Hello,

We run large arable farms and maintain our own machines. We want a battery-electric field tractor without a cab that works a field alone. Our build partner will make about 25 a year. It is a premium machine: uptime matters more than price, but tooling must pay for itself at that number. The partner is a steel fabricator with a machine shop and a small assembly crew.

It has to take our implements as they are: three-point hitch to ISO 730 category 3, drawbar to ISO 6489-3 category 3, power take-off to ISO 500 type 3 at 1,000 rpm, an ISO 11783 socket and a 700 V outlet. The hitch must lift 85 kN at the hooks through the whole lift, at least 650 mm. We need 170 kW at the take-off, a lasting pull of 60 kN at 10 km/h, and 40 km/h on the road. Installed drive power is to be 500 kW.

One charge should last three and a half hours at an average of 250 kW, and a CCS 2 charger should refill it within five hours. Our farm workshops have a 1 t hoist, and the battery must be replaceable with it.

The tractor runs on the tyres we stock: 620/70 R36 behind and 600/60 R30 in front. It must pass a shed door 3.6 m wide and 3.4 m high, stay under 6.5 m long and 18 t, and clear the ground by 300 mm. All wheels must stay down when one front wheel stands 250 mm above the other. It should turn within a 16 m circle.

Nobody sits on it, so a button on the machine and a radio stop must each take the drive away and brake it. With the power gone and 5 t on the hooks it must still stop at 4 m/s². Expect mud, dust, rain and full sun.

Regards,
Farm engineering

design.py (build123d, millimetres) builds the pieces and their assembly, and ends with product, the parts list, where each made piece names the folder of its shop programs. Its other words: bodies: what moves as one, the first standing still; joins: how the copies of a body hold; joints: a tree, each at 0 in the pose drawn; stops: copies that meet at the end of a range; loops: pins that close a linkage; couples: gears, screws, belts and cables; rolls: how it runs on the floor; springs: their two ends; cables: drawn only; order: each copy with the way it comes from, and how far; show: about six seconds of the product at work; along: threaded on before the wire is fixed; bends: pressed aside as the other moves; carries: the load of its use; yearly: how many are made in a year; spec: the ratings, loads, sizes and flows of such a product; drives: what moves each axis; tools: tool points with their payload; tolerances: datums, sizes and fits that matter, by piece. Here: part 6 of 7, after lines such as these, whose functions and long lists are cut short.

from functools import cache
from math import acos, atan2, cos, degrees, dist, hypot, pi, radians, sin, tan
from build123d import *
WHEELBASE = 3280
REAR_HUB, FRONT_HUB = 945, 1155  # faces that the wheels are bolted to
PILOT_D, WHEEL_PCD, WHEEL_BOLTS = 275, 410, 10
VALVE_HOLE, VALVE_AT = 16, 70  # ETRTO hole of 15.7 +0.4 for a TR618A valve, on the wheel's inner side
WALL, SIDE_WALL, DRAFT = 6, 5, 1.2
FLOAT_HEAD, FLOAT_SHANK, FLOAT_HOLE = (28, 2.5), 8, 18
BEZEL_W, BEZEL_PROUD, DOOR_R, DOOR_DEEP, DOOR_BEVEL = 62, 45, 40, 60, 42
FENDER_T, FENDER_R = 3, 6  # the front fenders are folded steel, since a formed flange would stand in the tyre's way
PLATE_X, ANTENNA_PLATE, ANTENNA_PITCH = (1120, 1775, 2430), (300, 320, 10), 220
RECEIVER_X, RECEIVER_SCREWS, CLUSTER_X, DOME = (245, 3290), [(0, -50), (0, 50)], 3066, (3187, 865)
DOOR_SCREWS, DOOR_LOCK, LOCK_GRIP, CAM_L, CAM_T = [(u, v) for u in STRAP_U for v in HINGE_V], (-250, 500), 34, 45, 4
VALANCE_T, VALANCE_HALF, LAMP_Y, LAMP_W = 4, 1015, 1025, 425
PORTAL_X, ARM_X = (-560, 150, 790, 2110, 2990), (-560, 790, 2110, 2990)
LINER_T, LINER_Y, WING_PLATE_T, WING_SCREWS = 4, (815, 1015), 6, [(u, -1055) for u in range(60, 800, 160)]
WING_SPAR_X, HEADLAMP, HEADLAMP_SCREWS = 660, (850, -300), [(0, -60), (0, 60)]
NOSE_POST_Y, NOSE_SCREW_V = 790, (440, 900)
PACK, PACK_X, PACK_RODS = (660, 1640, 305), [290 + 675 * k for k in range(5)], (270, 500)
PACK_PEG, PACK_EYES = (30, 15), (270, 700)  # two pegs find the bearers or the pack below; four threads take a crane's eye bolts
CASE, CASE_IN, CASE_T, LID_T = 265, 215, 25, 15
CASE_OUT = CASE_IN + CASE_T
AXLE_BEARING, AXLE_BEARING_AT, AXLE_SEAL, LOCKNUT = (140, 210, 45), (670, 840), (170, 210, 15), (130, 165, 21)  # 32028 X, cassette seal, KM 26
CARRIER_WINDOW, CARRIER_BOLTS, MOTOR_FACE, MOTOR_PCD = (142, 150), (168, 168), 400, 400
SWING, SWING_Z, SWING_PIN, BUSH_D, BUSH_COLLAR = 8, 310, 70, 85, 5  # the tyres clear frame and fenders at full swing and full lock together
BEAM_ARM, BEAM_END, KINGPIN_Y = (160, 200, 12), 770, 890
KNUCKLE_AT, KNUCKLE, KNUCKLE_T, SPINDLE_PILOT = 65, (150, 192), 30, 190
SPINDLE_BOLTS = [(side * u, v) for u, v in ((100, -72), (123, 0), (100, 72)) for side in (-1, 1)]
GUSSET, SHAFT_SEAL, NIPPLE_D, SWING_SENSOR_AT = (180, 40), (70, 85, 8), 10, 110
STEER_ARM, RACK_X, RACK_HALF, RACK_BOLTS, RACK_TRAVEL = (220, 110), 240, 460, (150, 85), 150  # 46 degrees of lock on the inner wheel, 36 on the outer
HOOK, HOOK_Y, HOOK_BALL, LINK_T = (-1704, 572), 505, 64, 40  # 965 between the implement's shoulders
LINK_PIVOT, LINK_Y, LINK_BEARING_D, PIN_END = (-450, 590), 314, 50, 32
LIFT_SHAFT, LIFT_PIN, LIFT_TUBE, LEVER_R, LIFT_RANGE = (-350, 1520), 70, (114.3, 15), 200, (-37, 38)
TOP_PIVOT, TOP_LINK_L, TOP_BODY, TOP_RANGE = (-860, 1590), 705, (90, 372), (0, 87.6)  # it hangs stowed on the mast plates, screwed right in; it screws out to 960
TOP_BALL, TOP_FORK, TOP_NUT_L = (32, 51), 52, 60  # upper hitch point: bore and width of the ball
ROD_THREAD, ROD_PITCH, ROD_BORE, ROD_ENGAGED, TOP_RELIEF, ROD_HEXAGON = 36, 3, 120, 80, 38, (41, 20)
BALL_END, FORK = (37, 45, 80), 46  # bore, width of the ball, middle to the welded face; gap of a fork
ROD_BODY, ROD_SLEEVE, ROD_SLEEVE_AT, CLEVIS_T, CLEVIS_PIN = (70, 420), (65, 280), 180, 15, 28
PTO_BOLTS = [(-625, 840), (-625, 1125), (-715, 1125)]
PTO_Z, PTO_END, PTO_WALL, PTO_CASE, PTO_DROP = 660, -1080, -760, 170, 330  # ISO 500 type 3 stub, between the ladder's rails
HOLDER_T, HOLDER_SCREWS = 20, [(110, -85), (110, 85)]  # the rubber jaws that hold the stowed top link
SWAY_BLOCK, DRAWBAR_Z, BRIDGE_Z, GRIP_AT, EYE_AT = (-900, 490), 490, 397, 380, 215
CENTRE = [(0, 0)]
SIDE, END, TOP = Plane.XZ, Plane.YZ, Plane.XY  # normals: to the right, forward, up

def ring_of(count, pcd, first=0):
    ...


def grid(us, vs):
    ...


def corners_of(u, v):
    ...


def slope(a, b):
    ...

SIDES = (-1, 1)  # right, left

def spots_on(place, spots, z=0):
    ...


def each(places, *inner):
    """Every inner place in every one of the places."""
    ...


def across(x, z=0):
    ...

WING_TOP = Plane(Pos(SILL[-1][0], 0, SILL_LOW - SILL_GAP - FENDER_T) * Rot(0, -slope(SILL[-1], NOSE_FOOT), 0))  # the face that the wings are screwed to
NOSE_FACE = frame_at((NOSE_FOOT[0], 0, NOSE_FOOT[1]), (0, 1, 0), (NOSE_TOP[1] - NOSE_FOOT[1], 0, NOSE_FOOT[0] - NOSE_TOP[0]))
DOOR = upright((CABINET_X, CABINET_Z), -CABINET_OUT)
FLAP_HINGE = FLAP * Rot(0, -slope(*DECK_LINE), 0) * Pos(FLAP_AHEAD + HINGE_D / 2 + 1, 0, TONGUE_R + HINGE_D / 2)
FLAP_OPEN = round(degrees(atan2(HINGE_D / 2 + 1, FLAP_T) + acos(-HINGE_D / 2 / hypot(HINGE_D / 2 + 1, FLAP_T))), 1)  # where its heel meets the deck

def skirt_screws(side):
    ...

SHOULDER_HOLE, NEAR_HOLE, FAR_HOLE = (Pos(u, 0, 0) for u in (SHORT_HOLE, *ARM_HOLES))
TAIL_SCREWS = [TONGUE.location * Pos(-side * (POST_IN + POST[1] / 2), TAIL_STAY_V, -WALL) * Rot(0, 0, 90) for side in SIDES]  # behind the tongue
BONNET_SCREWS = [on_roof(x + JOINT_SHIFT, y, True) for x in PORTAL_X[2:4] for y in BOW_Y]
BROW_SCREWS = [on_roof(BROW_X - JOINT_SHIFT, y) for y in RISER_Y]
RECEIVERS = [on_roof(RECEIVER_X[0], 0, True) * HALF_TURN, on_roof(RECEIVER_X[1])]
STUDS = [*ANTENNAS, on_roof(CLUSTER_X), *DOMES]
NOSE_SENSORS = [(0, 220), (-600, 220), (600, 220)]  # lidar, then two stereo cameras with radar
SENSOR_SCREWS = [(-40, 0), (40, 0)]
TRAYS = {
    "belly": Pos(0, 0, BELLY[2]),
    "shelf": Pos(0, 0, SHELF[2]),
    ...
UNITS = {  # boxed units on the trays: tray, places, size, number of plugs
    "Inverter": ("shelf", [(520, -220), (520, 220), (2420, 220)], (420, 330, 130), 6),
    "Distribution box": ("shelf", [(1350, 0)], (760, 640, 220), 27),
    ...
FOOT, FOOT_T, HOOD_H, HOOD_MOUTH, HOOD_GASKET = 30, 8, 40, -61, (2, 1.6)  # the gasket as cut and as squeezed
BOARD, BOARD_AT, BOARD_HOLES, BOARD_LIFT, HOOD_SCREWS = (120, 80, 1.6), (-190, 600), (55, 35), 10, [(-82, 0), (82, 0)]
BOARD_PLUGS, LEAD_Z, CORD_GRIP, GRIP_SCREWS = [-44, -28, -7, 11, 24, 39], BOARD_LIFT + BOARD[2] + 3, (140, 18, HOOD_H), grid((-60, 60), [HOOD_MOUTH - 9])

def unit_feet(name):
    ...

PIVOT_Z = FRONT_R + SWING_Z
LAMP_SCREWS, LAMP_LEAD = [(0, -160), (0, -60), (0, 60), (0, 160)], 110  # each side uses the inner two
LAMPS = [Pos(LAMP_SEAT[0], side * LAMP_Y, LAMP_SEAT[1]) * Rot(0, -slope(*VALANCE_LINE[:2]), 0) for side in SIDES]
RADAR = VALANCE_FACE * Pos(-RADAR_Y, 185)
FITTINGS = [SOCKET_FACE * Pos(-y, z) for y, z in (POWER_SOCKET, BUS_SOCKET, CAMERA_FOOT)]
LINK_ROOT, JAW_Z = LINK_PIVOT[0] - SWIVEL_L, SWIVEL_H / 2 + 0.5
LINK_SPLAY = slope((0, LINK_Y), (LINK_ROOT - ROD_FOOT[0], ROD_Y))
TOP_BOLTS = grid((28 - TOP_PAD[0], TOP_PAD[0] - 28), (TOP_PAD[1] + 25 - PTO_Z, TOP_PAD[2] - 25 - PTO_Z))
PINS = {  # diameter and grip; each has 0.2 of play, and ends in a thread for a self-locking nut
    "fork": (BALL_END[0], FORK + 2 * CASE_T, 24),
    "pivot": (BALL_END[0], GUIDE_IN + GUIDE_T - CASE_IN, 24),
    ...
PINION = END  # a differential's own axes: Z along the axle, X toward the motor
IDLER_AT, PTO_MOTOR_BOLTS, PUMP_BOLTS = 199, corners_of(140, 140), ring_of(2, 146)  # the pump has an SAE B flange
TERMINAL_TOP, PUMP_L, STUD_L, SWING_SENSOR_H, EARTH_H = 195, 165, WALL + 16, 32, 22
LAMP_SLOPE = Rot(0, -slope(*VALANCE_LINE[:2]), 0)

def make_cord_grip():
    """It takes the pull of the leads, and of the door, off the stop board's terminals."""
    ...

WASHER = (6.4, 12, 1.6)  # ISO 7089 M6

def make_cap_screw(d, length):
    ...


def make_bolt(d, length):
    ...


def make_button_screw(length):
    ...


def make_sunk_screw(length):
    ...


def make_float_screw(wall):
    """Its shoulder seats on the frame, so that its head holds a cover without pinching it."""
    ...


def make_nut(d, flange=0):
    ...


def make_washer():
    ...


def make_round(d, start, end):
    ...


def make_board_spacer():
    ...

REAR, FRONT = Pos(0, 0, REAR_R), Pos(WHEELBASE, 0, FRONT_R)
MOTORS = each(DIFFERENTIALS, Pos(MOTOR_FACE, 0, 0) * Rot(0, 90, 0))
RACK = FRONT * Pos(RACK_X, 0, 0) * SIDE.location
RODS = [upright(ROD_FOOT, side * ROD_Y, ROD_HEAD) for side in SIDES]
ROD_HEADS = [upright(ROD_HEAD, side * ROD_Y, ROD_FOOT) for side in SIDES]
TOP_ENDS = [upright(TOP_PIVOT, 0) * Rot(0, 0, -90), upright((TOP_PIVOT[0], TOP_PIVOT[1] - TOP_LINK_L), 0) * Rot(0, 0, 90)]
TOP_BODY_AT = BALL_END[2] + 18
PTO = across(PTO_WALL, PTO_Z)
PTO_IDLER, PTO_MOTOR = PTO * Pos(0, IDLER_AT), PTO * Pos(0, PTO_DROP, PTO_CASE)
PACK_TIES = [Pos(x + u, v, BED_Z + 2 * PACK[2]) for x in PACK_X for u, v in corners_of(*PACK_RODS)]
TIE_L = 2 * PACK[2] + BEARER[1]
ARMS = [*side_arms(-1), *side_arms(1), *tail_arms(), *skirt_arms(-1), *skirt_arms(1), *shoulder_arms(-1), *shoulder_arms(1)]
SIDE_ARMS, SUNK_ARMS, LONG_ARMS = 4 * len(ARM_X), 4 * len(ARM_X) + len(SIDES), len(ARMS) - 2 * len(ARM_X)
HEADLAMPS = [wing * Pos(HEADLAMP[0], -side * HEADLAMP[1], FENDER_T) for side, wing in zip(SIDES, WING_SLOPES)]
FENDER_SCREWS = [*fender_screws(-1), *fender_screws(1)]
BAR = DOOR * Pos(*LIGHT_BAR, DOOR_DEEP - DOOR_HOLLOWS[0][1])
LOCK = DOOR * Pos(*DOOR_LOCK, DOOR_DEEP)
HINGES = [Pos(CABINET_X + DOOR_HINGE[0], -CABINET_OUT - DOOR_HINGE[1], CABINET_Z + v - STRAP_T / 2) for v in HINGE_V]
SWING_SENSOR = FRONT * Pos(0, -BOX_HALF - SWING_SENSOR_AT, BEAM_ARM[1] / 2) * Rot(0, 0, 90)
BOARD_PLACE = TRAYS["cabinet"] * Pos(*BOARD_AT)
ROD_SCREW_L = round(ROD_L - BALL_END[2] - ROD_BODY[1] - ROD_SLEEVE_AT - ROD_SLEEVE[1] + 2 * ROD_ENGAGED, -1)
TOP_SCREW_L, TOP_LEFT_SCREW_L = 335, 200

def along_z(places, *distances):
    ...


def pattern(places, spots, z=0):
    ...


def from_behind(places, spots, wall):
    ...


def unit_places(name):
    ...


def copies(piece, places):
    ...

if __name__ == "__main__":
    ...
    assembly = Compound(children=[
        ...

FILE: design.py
        *copies(make_round(ROD_THREAD, -TOP_LEFT_SCREW_L, 0), each(TOP_ENDS[:1], across(BALL_END[2] + TOP_LEFT_SCREW_L))),  # Top link left screw
        *copies(make_nut(ROD_THREAD), [*each(RODS, across(ROD_SLEEVE_AT + ROD_SLEEVE[1])), TOP_ENDS[0] * across(TOP_BODY_AT + TOP_BODY[1])]),  # Jam nut
        *copies(make_nut(ROD_THREAD), each(ROD_HEADS, across(BALL_END[2] + ROD_BODY[1]))),  # Left jam nut
        *copies(make_bolt(16, TIE_L), PACK_TIES),  # Pack bolt
        *copies(make_cap_screw(8, 16), [place for name in UNITS for place in pattern(unit_places(name), unit_feet(name), FOOT_T)]),  # Unit screw
        *copies(make_sunk_screw(16), [*each(ARMS[:SUNK_ARMS], FAR_HOLE), *TAIL_SCREWS]),  # Panel screw
        *copies(make_float_screw(SIDE_WALL), [*skirt_screws(-1), *skirt_screws(1)]),  # Flange screw
        *copies(make_float_screw(SIDE_WALL), each(ARMS[LONG_ARMS:], SHOULDER_HOLE)),  # Shoulder screw
        *copies(make_button_screw(20), along_z(FENDER_SCREWS, FENDER_T)),  # Fender screw
        *copies(make_washer(), from_behind(FENDER_SCREWS, CENTRE, SIDE_WALL)),  # Fender washer
        *copies(make_nut(6), from_behind(FENDER_SCREWS, CENTRE, SIDE_WALL + WASHER[2])),  # Fender nut
        *copies(make_float_screw(WALL), [*BONNET_SCREWS, *BROW_SCREWS]),  # Roof screw
        *copies(make_button_screw(16), spots_on(NOSE_FACE, grid((-NOSE_POST_Y, NOSE_POST_Y), NOSE_SCREW_V))),  # Nose screw
        *copies(make_button_screw(16), spots_on(DOOR, DOOR_SCREWS, DOOR_DEEP)),  # Door screw
        *copies(make_button_screw(12), [WING_TOP.location * Pos(u, -side * v, FENDER_T) for side in SIDES for u, v in WING_SCREWS]),  # Wing screw
        *copies(make_button_screw(16), from_behind(HEADLAMPS, HEADLAMP_SCREWS, FENDER_T)),  # Headlamp screw
        *copies(make_button_screw(16), from_behind(RECEIVERS, RECEIVER_SCREWS, WALL)),  # Receiver screw
        *copies(make_button_screw(16), [*from_behind([*spots_on(NOSE_FACE, NOSE_SENSORS), BAR], SENSOR_SCREWS, WALL), *from_behind([RADAR], SENSOR_SCREWS, VALANCE_T)]),  # Sensor screw
        *copies(make_button_screw(16), [*from_behind(LAMPS[:1], LAMP_SCREWS[2:], VALANCE_T), *from_behind(LAMPS[1:], LAMP_SCREWS[:2], VALANCE_T)]),  # Lamp screw
        *copies(make_button_screw(12), pattern([*FITTINGS, SWING_SENSOR], SENSOR_SCREWS, WALL)),  # Fitting screw
        *copies(make_nut(12), from_behind(STUDS, CENTRE, WALL)),  # Antenna nut
        *copies(make_board_spacer(), pattern([BOARD_PLACE], corners_of(*BOARD_HOLES))),  # Board spacer
        *copies(make_cap_screw(3, 6), pattern([BOARD_PLACE], corners_of(*BOARD_HOLES), BOARD_LIFT + BOARD[2])),  # Board screw
        *copies(make_washer(), pattern([BOARD_PLACE], HOOD_SCREWS, HOOD_H)),  # Hood washer
        BOARD_PLACE * make_cord_grip(),  # Cord grip-1
        *copies(make_cap_screw(6, 50), pattern([BOARD_PLACE], GRIP_SCREWS, CORD_GRIP[2])),  # Grip screw
        *copies(make_cap_screw(6, 50), pattern([BOARD_PLACE], HOOD_SCREWS, HOOD_H + WASHER[2])),  # Hood screw
    ])


# The product

S355, S235, CRMO, CASE_STEEL = "structural steel S355", "mild steel S235", "alloy steel 42CrMo4", "case-hardening steel 16MnCr5"
SHAFT_STEEL, BRONZE, ALUMINIUM, RUBBER, OIL_RUBBER, FOAM = "hardened shaft steel", "phosphor bronze", "aluminium 5052-H32", "rubber EPDM", "rubber NBR", "foam"
ASA = "ASA"
GREEN, DARK, YELLOW = "#4f9a3a paint", "#454547 paint", "#f7cf12 paint"
GREEN_PANEL, DARK_PANEL, YELLOW_PANEL = "#4f9a3a plastic", "#454547 plastic", "#f7cf12 plastic"
DIFFERENTIAL = "spiral bevel gearbox 4.778:1 with self-locking differential"
REAR_MOTOR = "permanent-magnet motor 700 V 200 kW, 520 Nm peak, with resolver and two-range planetary gearbox 8.88:1 and 3.7:1"
FRONT_MOTOR = "permanent-magnet motor 700 V 100 kW, 350 Nm peak, with resolver, two-range planetary gearbox 5.76:1 and 2.4:1 and spring-applied wet brake 1.4 kNm"
PTO_DRIVE = "permanent-magnet motor 700 V 200 kW with resolver and power take-off gearbox 6:1, wet clutch, brake and live pump pad"
WHEEL_END = "planetary hub reducer 6:1 with taper roller bearings, seals and constant-velocity drive shaft"
BRAKE = "wet multi-disc brake 5 kNm, spring-applied, hydraulically released"
STEERING_RAM = "double-rod hydraulic cylinder 90/63 x 300 with a 20MnV6 rod and two-channel position sensor"
LIFT_RAM = "single-acting hydraulic cylinder 120/45 x 250 with breather, load-holding valve, position sensor and load pressure sensor"
ASSIST_RAM = "pulling hydraulic cylinder 63/32 x 210 with spherical eyes, breather and load-holding valve"
PUMP = "vane pump 100 cm3, 210 bar, SAE B"
DOOR_LATCH = "quarter-turn cam lock 22 mm with detents, for an 8 mm square key"
FRICTION_HINGE = "continuous torque hinge 760 long, 8 Nm, stainless, for bonding"
HUB_ROLLERS = "taper roller bearing 32028 X, 140 x 210 x 45"
KINGPIN_ROLLERS = "sealed taper roller bearing 33210, 50 x 90 x 32"
WELD_END = "weld-on ball end, category 3"
TOP_END = "weld-on top link ball end, category 3, bore 32, 51 wide"
LINK_JOINT = "spherical plain bearing 28 x 50 with wide inner ring"
PITCH = {3: 0.5, 6: 1, 8: 1.25, 10: 1.5, 12: 1.75, 16: 2, 20: 2.5, 22: 1, 24: 3, ROD_THREAD: ROD_PITCH, LOCKNUT[0]: 2}
VALVE_THREAD = {"d": VALVE_HOLE, "pitch": 1}


def made(material, finish):
    return {"material": material, "finish": finish}


def bought(what, kilograms, finish, threads=(), **more):
    return {"bought": what, "grams": round(1000 * kilograms), "finish": finish, **({"threads": threads} if threads else {}), **more}


def tapped(spots, d, start, end, plane=TOP):
    return [{"male": False, "d": d, "pitch": PITCH[d], "from": plane.from_local_coords((u, v, start)), "to": plane.from_local_coords((u, v, end))} for u, v in spots]


def male(d, length, plain=0):
    return [{"male": True, "d": d, "pitch": PITCH[d], "from": [0, 0, -plain], "to": [0, 0, -length]}]


def float_screw(wall, finish):
    return bought(f"shoulder screw M6 with a shoulder {FLOAT_SHANK} x {wall} and a flat head of {FLOAT_HEAD[0]}", 0.013, finish, male(6, wall + 10, wall))


PTO_THREADS = [*tapped([(u, PTO_DROP + v) for u, v in PTO_MOTOR_BOLTS], 16, PTO_CASE, PTO_CASE - 32), *tapped(PUMP_BOLTS, 12, PTO_CASE, PTO_CASE - 22), *tapped(TOP_BOLTS, 20, 0, 35),
               *(thread for side in SIDES for thread in tapped([(z - PTO_Z, x - PTO_WALL) for x, z in PTO_BOLTS], 20, side * CASE_IN, side * (CASE_IN - 35), END))]

PIECES = {
    "Frame rail": made(S355, DARK),
    "Rail horn": made(S355, DARK),
    "Lift doubler": made(S355, DARK),
    "Bearer": made(S355, DARK),
    "Rail foot": made(S355, DARK),
    "Swing support": made(S355, DARK),
    "Swing web": made(S355, DARK),
    "Buffer pad": made(S355, DARK),
    "Belly plate": made(S355, DARK),
    "Inverter shelf": made(S355, DARK),
    "Side shelf": made(S355, DARK),
    "Nose deck": made(S355, DARK),
    "Cross beam": made(S355, DARK),
    "First post": made(S355, DARK),
    "Second post": made(S355, DARK),
    "Third post": made(S355, DARK),
    "Fourth post": made(S355, DARK),
    "Fifth post": made(S355, DARK),
    "Roof bow": made(S355, DARK),
    "Bow riser": made(S355, DARK),
    "Brow bar": made(S355, DARK),
    "Nose post": made(S355, DARK),
    "Panel arm": made(S355, DARK),
    "Shoulder arm": made(S355, DARK),
    "Wing plate": made(S355, DARK),
    "Wing spar": made(S355, DARK),
    "Arch liner": made(S235, DARK),
    "Valance": made(S235, DARK),
    "Socket plate": made(S235, DARK),
    "Socket cheek": made(S235, DARK),
    "Socket lid": made(S235, DARK),
    "Cabinet side": made(S235, DARK),
    "Cabinet wrap": made(S235, DARK),
    "Hinge lug": made(S355, DARK),
    "Door strap": made(S355, DARK),
    "Door keeper": made(S355, DARK),
    "Right shoulder": made(ASA, GREEN_PANEL),
    "Left shoulder": made(ASA, GREEN_PANEL),
    "Right side panel": made(ASA, GREEN_PANEL),
    "Left side panel": made(ASA, GREEN_PANEL),
    "Rear deck": made(ASA, GREEN_PANEL),
    "Deck rim": made(ASA, GREEN_PANEL),
    "Bonnet": made(ASA, GREEN_PANEL),
    "Panel wall": made(ASA, GREEN_PANEL),
    "Groove floor": made(ASA, GREEN_PANEL),
    "Tail panel": made(ASA, GREEN_PANEL),
    "Tail ledge": made(ASA, GREEN_PANEL),
    "Nose panel": made(ASA, GREEN_PANEL),
    "Right skirt": made(ASA, DARK_PANEL),
    "Left skirt": made(ASA, DARK_PANEL),
    "Tail stay": made(S235, DARK),
    "Right fender": made(S235, DARK),
    "Left fender": made(S235, DARK),
    "Right fender ledge": made(S235, DARK),
    "Left fender ledge": made(S235, DARK),
    "Right wing": made(S235, DARK),
    "Left wing": made(S235, DARK),
    "Wing lip": made(S235, DARK),
    "Right wing cap": made(ASA, GREEN_PANEL),
    "Left wing cap": made(ASA, GREEN_PANEL),
    "Cabinet door": made(ASA, DARK_PANEL),
    "Tail flap": made(ASA, GREEN_PANEL),
    "Trim strip": made(ASA, YELLOW_PANEL),
    "Vent mesh": made(ALUMINIUM, "#2e2e30 paint"),
    "Flap seal": made(FOAM, "black rubber"),
    "Deck pad": made(RUBBER, "black rubber"),
    "Antenna plate": made(ALUMINIUM, DARK),
    "Rear outer dish": made(S355, YELLOW),
    "Rear inner dish": made(S355, YELLOW),
    "Front outer dish": made(S355, YELLOW),
    "Front inner dish": made(S355, YELLOW),
    "Case side": made(S355, GREEN),
    "Case front": made(S355, GREEN),
    "Case back": made(S355, GREEN),
    "Case floor": made(S355, GREEN),
    "Case lid": made(S355, GREEN),
    "Lid gasket": made(OIL_RUBBER, "black rubber"),
    "Ring gear": made(CRMO, "steel"),
    "Sun shaft": made(CASE_STEEL, "steel"),
    "Planet gear": made(CASE_STEEL, "steel"),
    "Planet pin": made(CASE_STEEL, "steel"),
    "Planet carrier": made(CRMO, "steel"),
    "Half shaft": made(CRMO, "steel"),
    "Carrier spacer": made(S355, "steel"),
    "Tube flange": made(S355, GREEN),
    "Axle tube": made(S355, GREEN),
    "Bearing housing": made(S355, GREEN),
    "Axle saddle": made(S355, GREEN),
    "Axle pad": made(S355, GREEN),
    "Hub stub": made(S355, "steel"),
    "Wheel flange": made(S355, GREEN),
    "Hub cap": made(S355, GREEN),
    "Beam rear cheek": made(S355, GREEN),
    "Beam front cheek": made(S355, GREEN),
    "Beam side": made(S355, GREEN),
    "Beam deck": made(S355, GREEN),
    "Beam arm": made(S355, GREEN),
    "Beam gusset": made(S355, GREEN),
    "Beam end plate": made(S355, GREEN),
    "Kingpin ear": made(S355, GREEN),
    "Knuckle plate": made(S355, GREEN),
    "Knuckle lug": made(S355, GREEN),
    "Kingpin": made(CRMO, "zinc steel"),
    "Steering arm": made(S355, GREEN),
    "Track rod": made(S355, GREEN),
    "Swing pin": made(SHAFT_STEEL, "chrome"),
    "Lift pin": made(SHAFT_STEEL, "chrome"),
    "Pin keeper": made(S355, DARK),
    "Pivot bush": made(BRONZE, "bronze"),
    "Hitch back plate": made(S355, GREEN),
    "Hitch cheek": made(S355, GREEN),
    "Link guide": made(S355, GREEN),
    "Sway block": made(S355, GREEN),
    "Pivot boss": made(S355, GREEN),
    "Hitch top plate": made(S355, GREEN),
    "Mast plate": made(S355, GREEN),
    "Drawbar": made(CRMO, GREEN),
    "Drawbar plate": made(S355, GREEN),
    "Ladder rail": made(S355, GREEN),
    "Ladder post": made(S355, GREEN),
    "Ladder rung": made(S355, GREEN),
    "Assist lug": made(S355, GREEN),
    "Top link holder": made(RUBBER, "black rubber"),
    "Drawbar bridge": made(S355, GREEN),
    "Link swivel": made(S355, GREEN),
    "Link jaw": made(S355, GREEN),
    "Lower link": made(CRMO, GREEN),
    "Link crank": made(CRMO, GREEN),
    "Link hook": made(S355, GREEN),
    "Hook cheek": made(S355, GREEN),
    "Hook catch": made(S355, GREEN),
    "Catch spring": made("stainless steel 304", "steel"),
    "Lift tube": made(S355, GREEN),
    "Lift arm": made(S355, GREEN),
    "Ram lever": made(S355, GREEN),
    "Rod body": made(S355, GREEN),
    "Rod sleeve": made(S355, GREEN),
    "Clevis cheek": made(S355, GREEN),
    "Rod grip": made(S355, GREEN),
    "Rod eye": made(S355, GREEN),
    "Top link body": made(S355, GREEN),
    "Fork pin": made(CRMO, "zinc steel"),
    "Pivot pin": made(CRMO, "zinc steel"),
    "Lever pin": made(CRMO, "zinc steel"),
    "Sway pin": made(CRMO, "zinc steel"),
    "Clevis pin": made(CRMO, "zinc steel"),
    "Assist pin": made(CRMO, "zinc steel"),
    "Anchor pin": made(CRMO, GREEN),
    "Drawbar pin": made(CRMO, "zinc steel"),
    "Stop board": made("FR4", "green plastic"),
    "Board hood": made("PETG", "grey plastic"),
    "Hood gasket": made(RUBBER, "black rubber"),
    "Bulkhead": made(S355, DARK),
    "Swing stop": made(S355, DARK),
    "Post cap": made(S355, DARK),
    "Skirt stay": made(S355, DARK),
    "Air duct": made(S235, DARK),
    "Inner liner": made(S235, DARK),
    "Front liner": made(S235, DARK),
    "Cabinet closer": made(S235, DARK),
    "Bulkhead seal": made(RUBBER, "black rubber"),
    "Right window seal": made(RUBBER, "black rubber"),
    "Left window seal": made(RUBBER, "black rubber"),
    "Ceiling seal": made(RUBBER, "black rubber"),
    "Port seal": made(RUBBER, "black rubber"),
    "Vent bar": made(ASA, DARK_PANEL),
    "Wheel disc": made(S355, YELLOW),
    "Kingpin shim": made(S235, "steel"),
    "Hook counter cheek": made(S355, GREEN),
    "Top link plate": made(S355, GREEN),
    "Top link ear": made(S355, GREEN),
    "Top link nut": made(S355, GREEN),
    "Top pin": made(CRMO, "zinc steel"),
    "Rear tyre": bought("tubeless tractor tyre 620/70 R36 178 A8", 235, "#3c3c3e rubber", material="rubber NR"),
    "Front tyre": bought("tubeless tractor tyre 600/60 R30 160 A8", 175, "#3c3c3e rubber", material="rubber NR"),
    "Tyre valve": bought("clamp-in air and water tyre valve TR618A with its seal", 0.06, "brass", [{"male": True, **VALVE_THREAD, "from": [0, 0, 26], "to": [0, 0, 4]}]),
    "Valve nut": bought("knurled rim nut for a TR618A", 0.012, "brass", [{"male": False, **VALVE_THREAD, "from": [0, 0, 0], "to": [0, 0, 8]}]),
    "Differential carrier": bought(DIFFERENTIAL, 62, GREEN, tapped(ring_of(4, MOTOR_PCD), 16, MOTOR_FACE, MOTOR_FACE - CASE_T, PINION)),
    "Bevel pinion": bought(DIFFERENTIAL, 7, "steel"),
    "Crown wheel": bought(DIFFERENTIAL, 38, "steel"),
    "Side gear": bought(DIFFERENTIAL, 5, "steel"),
    "Rear stator": bought(REAR_MOTOR, 140, "aluminium"),
    "Rear rotor": bought(REAR_MOTOR, 48, "steel"),
    "Rear stage carrier": bought(REAR_MOTOR, 17, "steel"),
    "Front stator": bought(FRONT_MOTOR, 98, "aluminium"),
    "Front rotor": bought(FRONT_MOTOR, 24, "steel"),
    "Front stage carrier": bought(FRONT_MOTOR, 17, "steel"),
    "Brake housing": bought(BRAKE, 19, "steel"),

    "Brake discs": bought(BRAKE, 6, "steel"),
    "Axle cup": bought(HUB_ROLLERS, 1.4, "steel"),
    "Axle cone": bought(HUB_ROLLERS, 3.8, "steel"),
    "Axle seal": bought("cassette shaft seal 170 x 210 x 15", 0.6, "black rubber", material=OIL_RUBBER),
    "Shaft seal": bought("rotary shaft seal 70 x 85 x 8", 0.03, "black rubber", material=OIL_RUBBER),
    "Axle locknut": bought("self-locking bearing nut M130 x 2", 1.3, "steel", tapped(CENTRE, LOCKNUT[0], 0, LOCKNUT[2])),
    "Needle bearing": bought("full-complement needle roller bearing 50 x 58: two rows of 4 x 25 with a spacer ring of 5", 0.23, "steel"),
    "Kingpin cup": bought(KINGPIN_ROLLERS, 0.28, "steel"),
    "Kingpin cone": bought(KINGPIN_ROLLERS, 0.58, "steel"),
    "Hub spindle": bought(WHEEL_END, 40, GREEN, tapped(SPINDLE_BOLTS, 16, KNUCKLE_AT + KNUCKLE_T, KNUCKLE_AT + KNUCKLE_T + 32)),
    "Front hub": bought(WHEEL_END, 85, YELLOW, tapped(ring_of(WHEEL_BOLTS, WHEEL_PCD, 90), 24, FRONT_HUB - KINGPIN_Y, FRONT_HUB - KINGPIN_Y - CASE_T)),
    "Hub sun shaft": bought(WHEEL_END, 8, "steel"),
    "Drive shaft": bought(WHEEL_END, 14, "steel"),
    "Steering barrel": bought(STEERING_RAM, 22, DARK),
    "Steering rod": bought(STEERING_RAM, 26, "chrome"),
    "Ball end": bought(WELD_END, 1.7, GREEN, material=S355),
    "End ball": bought(WELD_END, 0.6, "steel"),
    "Top ball end": bought(TOP_END, 1.7, GREEN, material=S355),
    "Top ball": bought(TOP_END, 0.7, "steel"),
    "Link bearing": bought(LINK_JOINT, 0.1, "steel"),
    "Link ball": bought(LINK_JOINT, 0.2, "steel"),
    "Lift barrel": bought(LIFT_RAM, 24, GREEN),
    "Lift piston": bought(LIFT_RAM, 12, "chrome"),
    "Assist barrel": bought(ASSIST_RAM, 6.5, GREEN),
    "Assist piston": bought(ASSIST_RAM, 2.8, GREEN),
    "Assist ball": bought(ASSIST_RAM, 0.17, "steel"),
    "Anchor ball": bought(ASSIST_RAM, 0.14, "steel"),
    "Accumulator": bought("piston accumulator 1.4 l, 250 bar, with clamps", 9, GREEN),
    "PTO gearbox": bought(PTO_DRIVE, 150, GREEN, PTO_THREADS),
    "PTO shaft": bought(PTO_DRIVE, 12, "steel"),
    "PTO wheel": bought(PTO_DRIVE, 22, "steel"),
    "PTO idler": bought(PTO_DRIVE, 22, "steel"),
    "PTO stator": bought(PTO_DRIVE, 75, GREEN),
    "PTO rotor": bought(PTO_DRIVE, 32, "steel"),
    "Oil pump": bought(PUMP, 14, DARK),
    "Pump rotor": bought(PUMP, 2.5, "steel"),
    "Swing buffer": bought("rubber buffer 80 x 40 with M12 stud", 0.35, "black rubber", male(12, 13), material="rubber NR"),
    "Battery pack": bought("lithium-ion battery pack 700 V 100 kWh, liquid-cooled, with management board, protection, thermistors, fuse and contactors", 650, "aluminium",
                           tapped(corners_of(*PACK_EYES), 20, PACK[2], PACK[2] - 35)),
    "Inverter": bought("liquid-cooled motor inverter 800 V 450 A with safe torque off", 28, "aluminium"),
    "Distribution box": bought("high-voltage distribution box 800 V 1000 A with contactors, fuses and insulation monitor", 70, "aluminium"),
    "Converter": bought("air-cooled DC converter 700 V to 24 V, 6 kW", 14, "aluminium"),
    "Bus converter": bought("sealed DC converter 24 V to 12 V, 65 A, with two fused outputs and the data bus looped through", 2.5, "aluminium"),
    "Charger": bought("liquid-cooled three-phase on-board charger 22 kW with CCS charge controller", 24, "aluminium"),
    "Buffer battery": bought("AGM battery 24 V 70 Ah with fuse box", 46, "black plastic"),
    "Oil tank": bought("hydraulic tank 80 l with breather and oil", 100, DARK),
    "Valve block": bought("proportional valve block 24 V, 120 l/min, for steering, hitch, brakes and clutch, with priority, unloading and 200 bar relief valves", 42, "steel"),
    "Oil filter": bought("pressure filter 120 l/min", 9, DARK),
    "Oil cooler": bought("plate oil cooler 8 kW, 120 l/min", 12, "aluminium"),
    "Radiator": bought("radiator with header tank, pressure cap and guarded fan 24 V 850 W", 38, "#2e2e30 paint"),
    "Header tank": bought("header tank 10 l with pressure cap and coolant", 9, "white plastic"),
    "Chiller": bought("battery chiller 700 V 10 kW", 55, "aluminium"),
    "Heater": bought("coolant heater 700 V 7 kW with thermostat and thermal fuse", 5, "aluminium"),
    "Coolant pump": bought("coolant pump 24 V 400 W", 4, "black plastic"),
    "Master controller": bought("vehicle and hitch controller 24 V with fused power outputs and implement bus gateway", 2.2, "aluminium"),
    "Navigation computer": bought("navigation computer 24 V with inertial sensor, modem and radio stop", 4.5, "aluminium"),
    "Control panel": bought("control panel 24 V with display, key switch, isolator, mode switch and data port", 7, "black plastic"),
    "Charge inlet": bought("CCS 2 charging inlet 1000 V 375 A with plug lock and thermistors, in its sealed housing", 5, "black plastic"),
    "Receiver": bought("RTK satellite receiver 24 V", 1.9, YELLOW_PANEL, tapped(RECEIVER_SCREWS, 6, 0, 16)),
    "Rod antenna": bought("rod antenna with M12 bulkhead base", 0.1, "black plastic", male(12, ANTENNA_PLATE[2] + STUD_L)),
    "Antenna cluster": bought("four-way mobile radio antenna with M12 base", 0.45, "black plastic", male(12, STUD_L)),
    "Camera dome": bought("dome camera with M12 base", 0.35, "chrome", male(12, STUD_L)),
    "Tail lamp": bought("LED tail lamp 24 V 6 W", 0.6, DARK_PANEL, tapped(LAMP_SCREWS, 6, 0, 16, Plane(LAMP_SLOPE))),
    "Tail lens": bought("LED tail lamp 24 V 6 W", 0.2, "#f03a34 plastic"),
    "Headlamp": bought("LED headlamp 24 V 40 W", 1.4, DARK, tapped(HEADLAMP_SCREWS, 6, 0, 16)),
    "Headlamp lens": bought("LED headlamp 24 V 40 W", 0.07, "white plastic"),
    "Light bar": bought("LED status lamp 24 V 12 W", 0.9, DARK, tapped(SENSOR_SCREWS, 6, 0, 16)),
    "Light bar lens": bought("LED status lamp 24 V 12 W", 0.3, "white plastic"),
    "Stop button": bought("emergency stop switch 22 mm, two break contacts", 0.08, "#f07820 plastic", male(22, 20)),
    "Lock body": bought(DOOR_LATCH, 0.05, "black plastic", male(22, 30)),
    "Lock spindle": bought(DOOR_LATCH, 0.03, "black plastic", tapped(CENTRE, 6, 0.5 - LOCK_GRIP - CAM_T, 10 - LOCK_GRIP)),
    "Lock cam": bought("cam 45 long for an 8 mm square", 0.03, "zinc steel"),
    "Cam screw": {"bought": "ISO7380 M6x12"},
    "Panel nut": bought("panel nut M22 x 1", 0.005, "black plastic", tapped(CENTRE, 22, 0, 8)),
    "Deck leaf": bought(FRICTION_HINGE, 0.45, "stainless steel"),
    "Flap leaf": bought(FRICTION_HINGE, 0.4, "stainless steel"),
    "Front lidar": bought("lidar scanner 24 V", 1.1, "black plastic", tapped(SENSOR_SCREWS, 6, 0, 16)),
    "Stereo camera": bought("stereo camera with radar 24 V", 1.2, "black plastic", tapped(SENSOR_SCREWS, 6, 0, 16)),
    "Rear radar": bought("radar sensor 24 V in its radome", 1.0, DARK_PANEL, tapped(SENSOR_SCREWS, 6, 0, 16)),
    "Swing sensor": bought("two-channel inclination sensor 24 V", 0.25, "black plastic"),
    "Power socket": bought("implement power socket 700 V 150 kW, with cap", 0.6, "#f09040 plastic"),
    "Bus socket": bought("ISO 11783 implement bus socket", 0.2, "black plastic"),
    "Rear scanner": bought("lidar and camera 24 V with hood and arm", 2.4, DARK),
    "Wheel bolt": {"bought": "ISO4017 M24x40"},
    "Rear wheel bolt": {"bought": "ISO4017 M24x60"},
    "Ring screw": {"bought": "ISO4762 M20x170"},
    "Ring dowel": {"bought": "ISO2338 25x150"},
    "Brake screw": {"bought": "ISO4762 M12x80"},
    "Lid screw": {"bought": "ISO4762 M10x35"},
    "Oil plug": bought("magnetic drain plug M20 with sealing ring", 0.09, "zinc steel", male(20, 14)),
    "Breather plug": bought("filler plug M20 with breather and sealing ring", 0.1, "zinc steel", male(20, 14)),
    "Dipstick": bought("filler plug M20 with breather, dipstick and sealing ring", 0.16, "zinc steel", male(20, 14)),
    "Level plug": bought("screw plug M20 with sealing ring", 0.09, "zinc steel", male(20, 14)),
    "Line gland": bought("oil-tight gland M16 for a 10 mm line", 0.04, "brass", male(16, 14)),
    "Grease nipple": bought("grease nipple DIN 71412 M10", 0.01, "zinc steel", male(NIPPLE_D, 10)),
    "Earth stud": bought("earth stud M8 with ring lug, lock washer and nut", 0.018, "brass", male(8, 8)),
    "Hinge screw": bought("shoulder screw 10 x 16, M8", 0.025, "steel", male(8, 13)),
    "Catch pin": {"bought": "ISO2338 12x40"},
    "Carrier screw": {"bought": "ISO4762 M16x45"},
    "Motor screw": {"bought": "ISO4762 M16x40"},
    "Axle bolt": {"bought": "ISO4017 M20x50"},
    "Spindle screw": {"bought": "ISO4762 M16x55"},
    "Spindle dowel": bought("hardened and ground dowel pin, 20 s6 x 55", 0.135, "steel"),
    "Kingpin screw": {"bought": "ISO4762 M12x40"},
    "Rack screw": {"bought": "ISO4762 M16x45"},
    "Keeper screw": {"bought": "ISO4762 M12x30"},
    "Hitch bolt": {"bought": "ISO4017 M24x50"},
    "Gearbox bolt": {"bought": "ISO4017 M20x50"},
    "Bracket bolt": {"bought": "ISO4017 M20x55"},
    "Block screw": {"bought": "ISO4762 M16x45"},
    "Bow screw": {"bought": "ISO4762 M12x20"},
    "Pump screw": {"bought": "ISO4762 M12x30"},
    "Accumulator screw": {"bought": "ISO4762 M12x120"},
    "Pin nut": bought("self-locking flange nut M24", 0.16, "zinc steel", tapped(CENTRE, 24, 0, 24)),
    "Clevis nut": bought("self-locking flange nut M20", 0.09, "zinc steel", tapped(CENTRE, 20, 0, 20)),
    "Rod screw": bought(f"turnbuckle stud M36 x 3, right- and left-hand, with hexagon, {ROD_SCREW_L:.0f} long", 2.0, GREEN,
                        male(ROD_THREAD, (ROD_SCREW_L - ROD_HEXAGON[1]) / 2) + male(ROD_THREAD, ROD_SCREW_L, (ROD_SCREW_L + ROD_HEXAGON[1]) / 2)),
    "Top link screw": bought(f"weldable threaded rod M36 x 3, {TOP_SCREW_L} long", 2.4, GREEN, male(ROD_THREAD, TOP_SCREW_L - 10), material=S355),
    "Top link left screw": bought(f"weldable threaded rod M36 x 3 left-hand, {TOP_LEFT_SCREW_L} long", 1.4, GREEN, male(ROD_THREAD, TOP_LEFT_SCREW_L - 10), material=S355),
    "Jam nut": bought("thin nut M36 x 3", 0.22, GREEN, tapped(CENTRE, ROD_THREAD, 0, 18)),
    "Left jam nut": bought("thin nut M36 x 3 left-hand", 0.22, GREEN, tapped(CENTRE, ROD_THREAD, 0, 18)),
    "Pack bolt": bought(f"hexagon tie bolt M16 x {TIE_L}, grade 8.8", 1.0, "zinc steel", male(16, TIE_L, TIE_L - 60)),
    "Unit screw": {"bought": "ISO4762 M8x16"},
    "Panel screw": {"bought": "ISO10642 M6x16"},
    "Flange screw": float_screw(SIDE_WALL, DARK),
    "Shoulder screw": float_screw(SIDE_WALL, DARK),
    "Fender screw": {"bought": "ISO7380 M6x20"},
    "Fender washer": {"bought": "ISO7089 M6"},
    "Fender nut": {"bought": "ISO4032 M6"},
    "Roof screw": float_screw(WALL, GREEN),
    "Holder screw": float_screw(HOLDER_T, DARK),
    "Nose screw": {"bought": "ISO7380 M6x16"},
    "Door screw": {"bought": "ISO7380 M6x16", "finish": DARK},
    "Wing screw": {"bought": "ISO7380 M6x12"},
    "Headlamp screw": {"bought": "ISO7380 M6x16"},
    "Receiver screw": {"bought": "ISO7380 M6x16"},
    "Sensor screw": {"bought": "ISO7380 M6x16"},
    "Lamp screw": {"bought": "ISO7380 M6x16"},
    "Fitting screw": {"bought": "ISO7380 M6x12"},
    "Antenna nut": {"bought": "ISO4032 M12"},
    "Board spacer": bought("hexagon spacer M3 x 10, male and female", 0.002, "brass", male(3, 6) + tapped(CENTRE, 3, BOARD_LIFT, BOARD_LIFT - 7)),
    "Board screw": {"bought": "ISO4762 M3x6"},
    "Hood washer": {"bought": "ISO7089 M6"},
    "Cord grip": bought("split cord grip for six 6 mm leads", 0.06, "black plastic"),
    "Grip screw": {"bought": "ISO4762 M6x50"},
    "Hood screw": {"bought": "ISO4762 M6x50"},
}
for piece_name, piece in PIECES.items():
    if "bought" not in piece:
        piece["folder"] = piece_name.lower().replace(" ", "_")
for piece_name, (_, length) in (("Rod body", ROD_BODY), ("Rod sleeve", ROD_SLEEVE)):
    PIECES[piece_name]["threads"] = tapped(CENTRE, ROD_THREAD, length, length - ROD_BORE + 4 * ROD_PITCH)
for piece_name, length in (("Top link body", TOP_BODY[1]), ("Top link nut", TOP_NUT_L)):
    PIECES[piece_name]["threads"] = tapped(CENTRE, ROD_THREAD, length, length - TOP_NUT_L)
for kind, (_, grip, thread) in PINS.items():
    PIECES[f"{kind.title()} pin"]["threads"] = male(thread, -grip - PIN_END, -grip - 5)


def named(piece, *numbers):
    return [f"{piece}-{k}" for k in numbers]


def run(piece, count, lot=1):
    """The copies of the lot-th set of count."""
    return named(piece, *range((lot - 1) * count + 1, lot * count + 1))


def one_of(number, *pieces):
    return [f"{piece}-{number}" for piece in pieces]


def joined(how, *pairs):
    return [[a, b, how] for a, others in pairs for b in ([others] if isinstance(others, str) else others)]


def put(copies, way=None, travel=100):
    step = {"put": [copies] if isinstance(copies, str) else copies}
    return {**step, "from": way, "travel": travel} if way else step


def group(name, *steps):
    return {"group": name, "steps": list(steps)}


def normal(place, sign=1):
    return list(Plane(place).z_dir * sign)


def hinge(name, on, at, axis, **more):
    return {"name": name, "type": "hinge", "on": on, "moves": name, "at": list(at), "axis": axis, **more}


def at_side(spot, y):
    return [spot[0], y, spot[1]]


def one_by_one(copies, way, travel):
    return [put(copy, way, travel) for copy in copies]


def fit_units(tray_name, way, gate=None):
    """The units of a tray come from that way to the gate's x, go on along the tray, the farthest first, and are screwed down."""
    units = [(name, k, spot) for name in UNITS for k, spot in enumerate(UNITS[name][1], 1)]
    lift, steps = Plane(TRAYS[tray_name]).z_dir, []
    for lot, (name, k, (x, _)) in sorted(enumerate(units, 1), key=lambda unit: unit[1][2][1] if gate is None else -abs(unit[1][2][0] - gate)):
        if UNITS[name][0] == tray_name:
            onward = [] if gate is None else [[gate - x, 0, 0]] * (gate != x)
            steps.append({"put": [f"{name}-{k}"], "path": [lift * 20, *onward, way]})
            steps.append({"put": run("Unit screw", 4, lot), "path": [lift * (UNITS[name][2][2] + 60), *onward, way]})
    return steps


UP, DOWN, AHEAD, BEHIND, LEFT, RIGHT = [0, 0, 1], [0, 0, -1], [1, 0, 0], [-1, 0, 0], [0, 1, 0], [0, -1, 0]
HANDS = [(1, "right", -1, RIGHT, LEFT), (2, "left", 1, LEFT, RIGHT)]  # copy number, name, sign of y, outward, inward
ARM_COPIES = [*run("Panel arm", LONG_ARMS), *run("Shoulder arm", len(ARMS) - LONG_ARMS)]
POSTS = ["First post", "Second post", "Third post", "Fourth post", "Fifth post"]
WING_UP, NOSE_OUT = normal(WING_TOP.location), normal(NOSE_FACE)
SWAY_IN = round(LINK_SPLAY + slope((0, CASE_OUT + LINK_T), (LINK_ROOT - SWAY_BLOCK[0], LINK_Y - LINK_T / 2)), 1)

bodies = {
    "frame": ["Frame rail-1"],
    "rear crown wheel": ["Crown wheel-1"],
    "rear pinion": ["Bevel pinion-1", "Rear stage carrier-1"],
    "rear rotor": ["Rear rotor-1"],
    "axle swing": ["Beam rear cheek-1", "Beam front cheek-1", *run("Beam side", 2), *run("Beam deck", 2), *run("Beam arm", 2), *run("Beam end plate", 2), *run("Kingpin ear", 4), *run("Kingpin cup", 4),
                   *run("Beam gusset", 8), *run("Pivot bush", 2), *run("Grease nipple", 2), *run("Shaft seal", 2), "Oil plug-2", *run("Level plug", 2), "Breather plug-1", "Swing sensor-1", *run("Fitting screw", 2, 4),
                   "Differential carrier-2", *run("Carrier screw", 4, 2), "Front stator-1", *run("Motor screw", 4, 2), "Steering barrel-1", *run("Rack screw", 4)],
    "front crown wheel": ["Crown wheel-2"],
    "front pinion": ["Bevel pinion-2", "Front stage carrier-1"],
    "front rotor": ["Front rotor-1"],
    "steering": ["Steering rod-1", *named("Fork pin", 1, 3), *named("Pin nut", 1, 3)],
    "lift": ["Lift tube-1", *run("Lift arm", 4), *run("Ram lever", 2), *run("Pivot bush", 2, 2), "Grease nipple-3", *run("Fork pin", 2, 3), *run("Lever pin", 2), *named("Pin nut", 5, 6, 12, 13)],
    # The top link is, like the lift rods, as set and jammed; it also swings sideways on its ball
    "top link": [*one_of(1, "Top link body", "Top link nut", "Top link screw", "Top link left screw"), "Jam nut-3", *run("Top ball end", 2), *run("Top ball", 2)],
    "power take-off": ["PTO shaft-1"],
    "take-off wheel": ["PTO wheel-1", "Pump rotor-1"],
    "take-off idler": ["PTO idler-1"],
    "take-off rotor": ["PTO rotor-1"],
    "door": [*one_of(1, "Cabinet door", "Light bar", "Light bar lens", "Stop button", "Lock body"), *run("Panel nut", 2), *run("Sensor screw", 2, 4), *run("Door strap", 2), *run("Door screw", 4)],
    "door lock": one_of(1, "Lock spindle", "Lock cam", "Cam screw"),
    "flap": ["Tail flap-1", "Flap leaf-1"],
}
joints = [
    hinge("rear crown wheel", "frame", REAR.position, LEFT),
    hinge("rear pinion", "frame", MOTORS[0].position, AHEAD),
    hinge("rear rotor", "frame", MOTORS[0].position, AHEAD),
    hinge("axle swing", "frame", (WHEELBASE, 0, PIVOT_Z), AHEAD, range=[-SWING, SWING], holds_by="load"),
    hinge("front crown wheel", "axle swing", FRONT.position, LEFT),
    hinge("front pinion", "axle swing", MOTORS[1].position, AHEAD),
    hinge("front rotor", "axle swing", MOTORS[1].position, AHEAD),
    {"name": "steering", "type": "slide", "on": "axle swing", "moves": "steering", "at": RACK.position, "axis": LEFT, "range": [-RACK_TRAVEL, RACK_TRAVEL]},
    hinge("lift", "frame", at_side(LIFT_SHAFT, 0), LEFT, range=LIFT_RANGE),
    hinge("top link", "frame", at_side(TOP_PIVOT, 0), LEFT, range=TOP_RANGE, holds_by=["Top link holder-1", "Top link body-1"]),
    hinge("power take-off", "frame", PTO.position, AHEAD),
    hinge("take-off wheel", "frame", PTO.position, AHEAD),
    hinge("take-off idler", "frame", PTO_IDLER.position, AHEAD),
    hinge("take-off rotor", "frame", PTO_MOTOR.position, AHEAD),
    hinge("door", "frame", HINGES[0].position, UP, range=[0, 90], after={"door lock": 90}, holds_by="hand"),
    hinge("door lock", "door", LOCK.position, RIGHT, range=[0, 90], holds_by=["Lock body-1", "Lock spindle-1"]),
    hinge("flap", "frame", FLAP_HINGE.position, LEFT, range=[0, FLAP_OPEN], holds_by=["Deck leaf-1", "Flap leaf-1"]),
]
loops, springs = [], []
stops = [{"joint": "top link", "at": end, "between": pair} for end, pair in zip(TOP_RANGE, (["Top link body-1", "Top link holder-1"], ["Top link body-1", "Socket plate-1"]))]
stops += [{"joint": "door", "at": 0, "between": ["Cabinet door-1", "Door keeper-1"]}, {"joint": "door", "at": 90, "between": ["Door strap-1", "Cabinet side-2"]}]
stops += [{"joint": "flap", "at": 0, "between": ["Flap leaf-1", "Deck leaf-1"]}, {"joint": "flap", "at": FLAP_OPEN, "between": ["Tail flap-1", "Rear deck-1"]}]
joins = [
    *joined("weld", *((rail, ["Belly plate-1", "Inverter shelf-1", "Swing support-1", *run("Cross beam", 5), "Wing plate-1", "Bulkhead-1"]) for rail in run("Frame rail", 2))),
    *joined("weld", ("Roof bow-4", "Bow riser-1"), ("Roof bow-5", "Bow riser-2"), ("Wing plate-1", "Wing spar-1"), ("Frame rail-2", "Side shelf-1")),
    *joined("weld", ("Cabinet side-1", "Door keeper-1"), ("Cabinet side-2", [*run("Hinge lug", 2), "Cabinet closer-1"])),
    *joined("weld", ("Bulkhead-1", ["Cross beam-2", *run("Rail foot", 2)]), ("Nose deck-1", "Air duct-1"), ("Top link plate-1", run("Top link ear", 2))),
    *joined("weld", ("Valance-1", ["Cross beam-1", *run("Socket cheek", 2)]), ("Socket plate-1", [*run("Socket cheek", 2), "Socket lid-1"])),
    *joined("weld", *((copy, f"{min(zip(PORTAL_X, POSTS), key=lambda post: abs(post[0] - arm.position.X))[1]}-{1 + (arm.position.Y > 0)}") for copy, arm in zip(ARM_COPIES, ARMS))),
    *joined("weld", ("Lift tube-1", [*run("Lift arm", 4), *run("Ram lever", 2)])),
    *joined("weld", ("Top link body-1", "Top link nut-1"), ("Top link left screw-1", "Top ball end-1"), ("Top link screw-1", "Top ball end-2")),
    *joined("press", ("Beam rear cheek-1", "Pivot bush-1"), ("Beam front cheek-1", "Pivot bush-2"), ("Lift tube-1", run("Pivot bush", 2, 2))),
    *joined("glue", ("Rear deck-1", [*run("Deck pad", 2), "Flap seal-1", "Deck leaf-1"]), *zip(run("Roof bow", 2), run("Deck pad", 2)), ("Tail flap-1", "Flap leaf-1"), ("Bonnet-1", run("Panel wall", 2))),
    *joined("glue", ("Bulkhead-1", "Bulkhead seal-1"), ("Frame rail-1", "Right window seal-1"), ("Frame rail-2", "Left window seal-1"), ("Cabinet wrap-1", ["Ceiling seal-1", "Port seal-1"])),
]
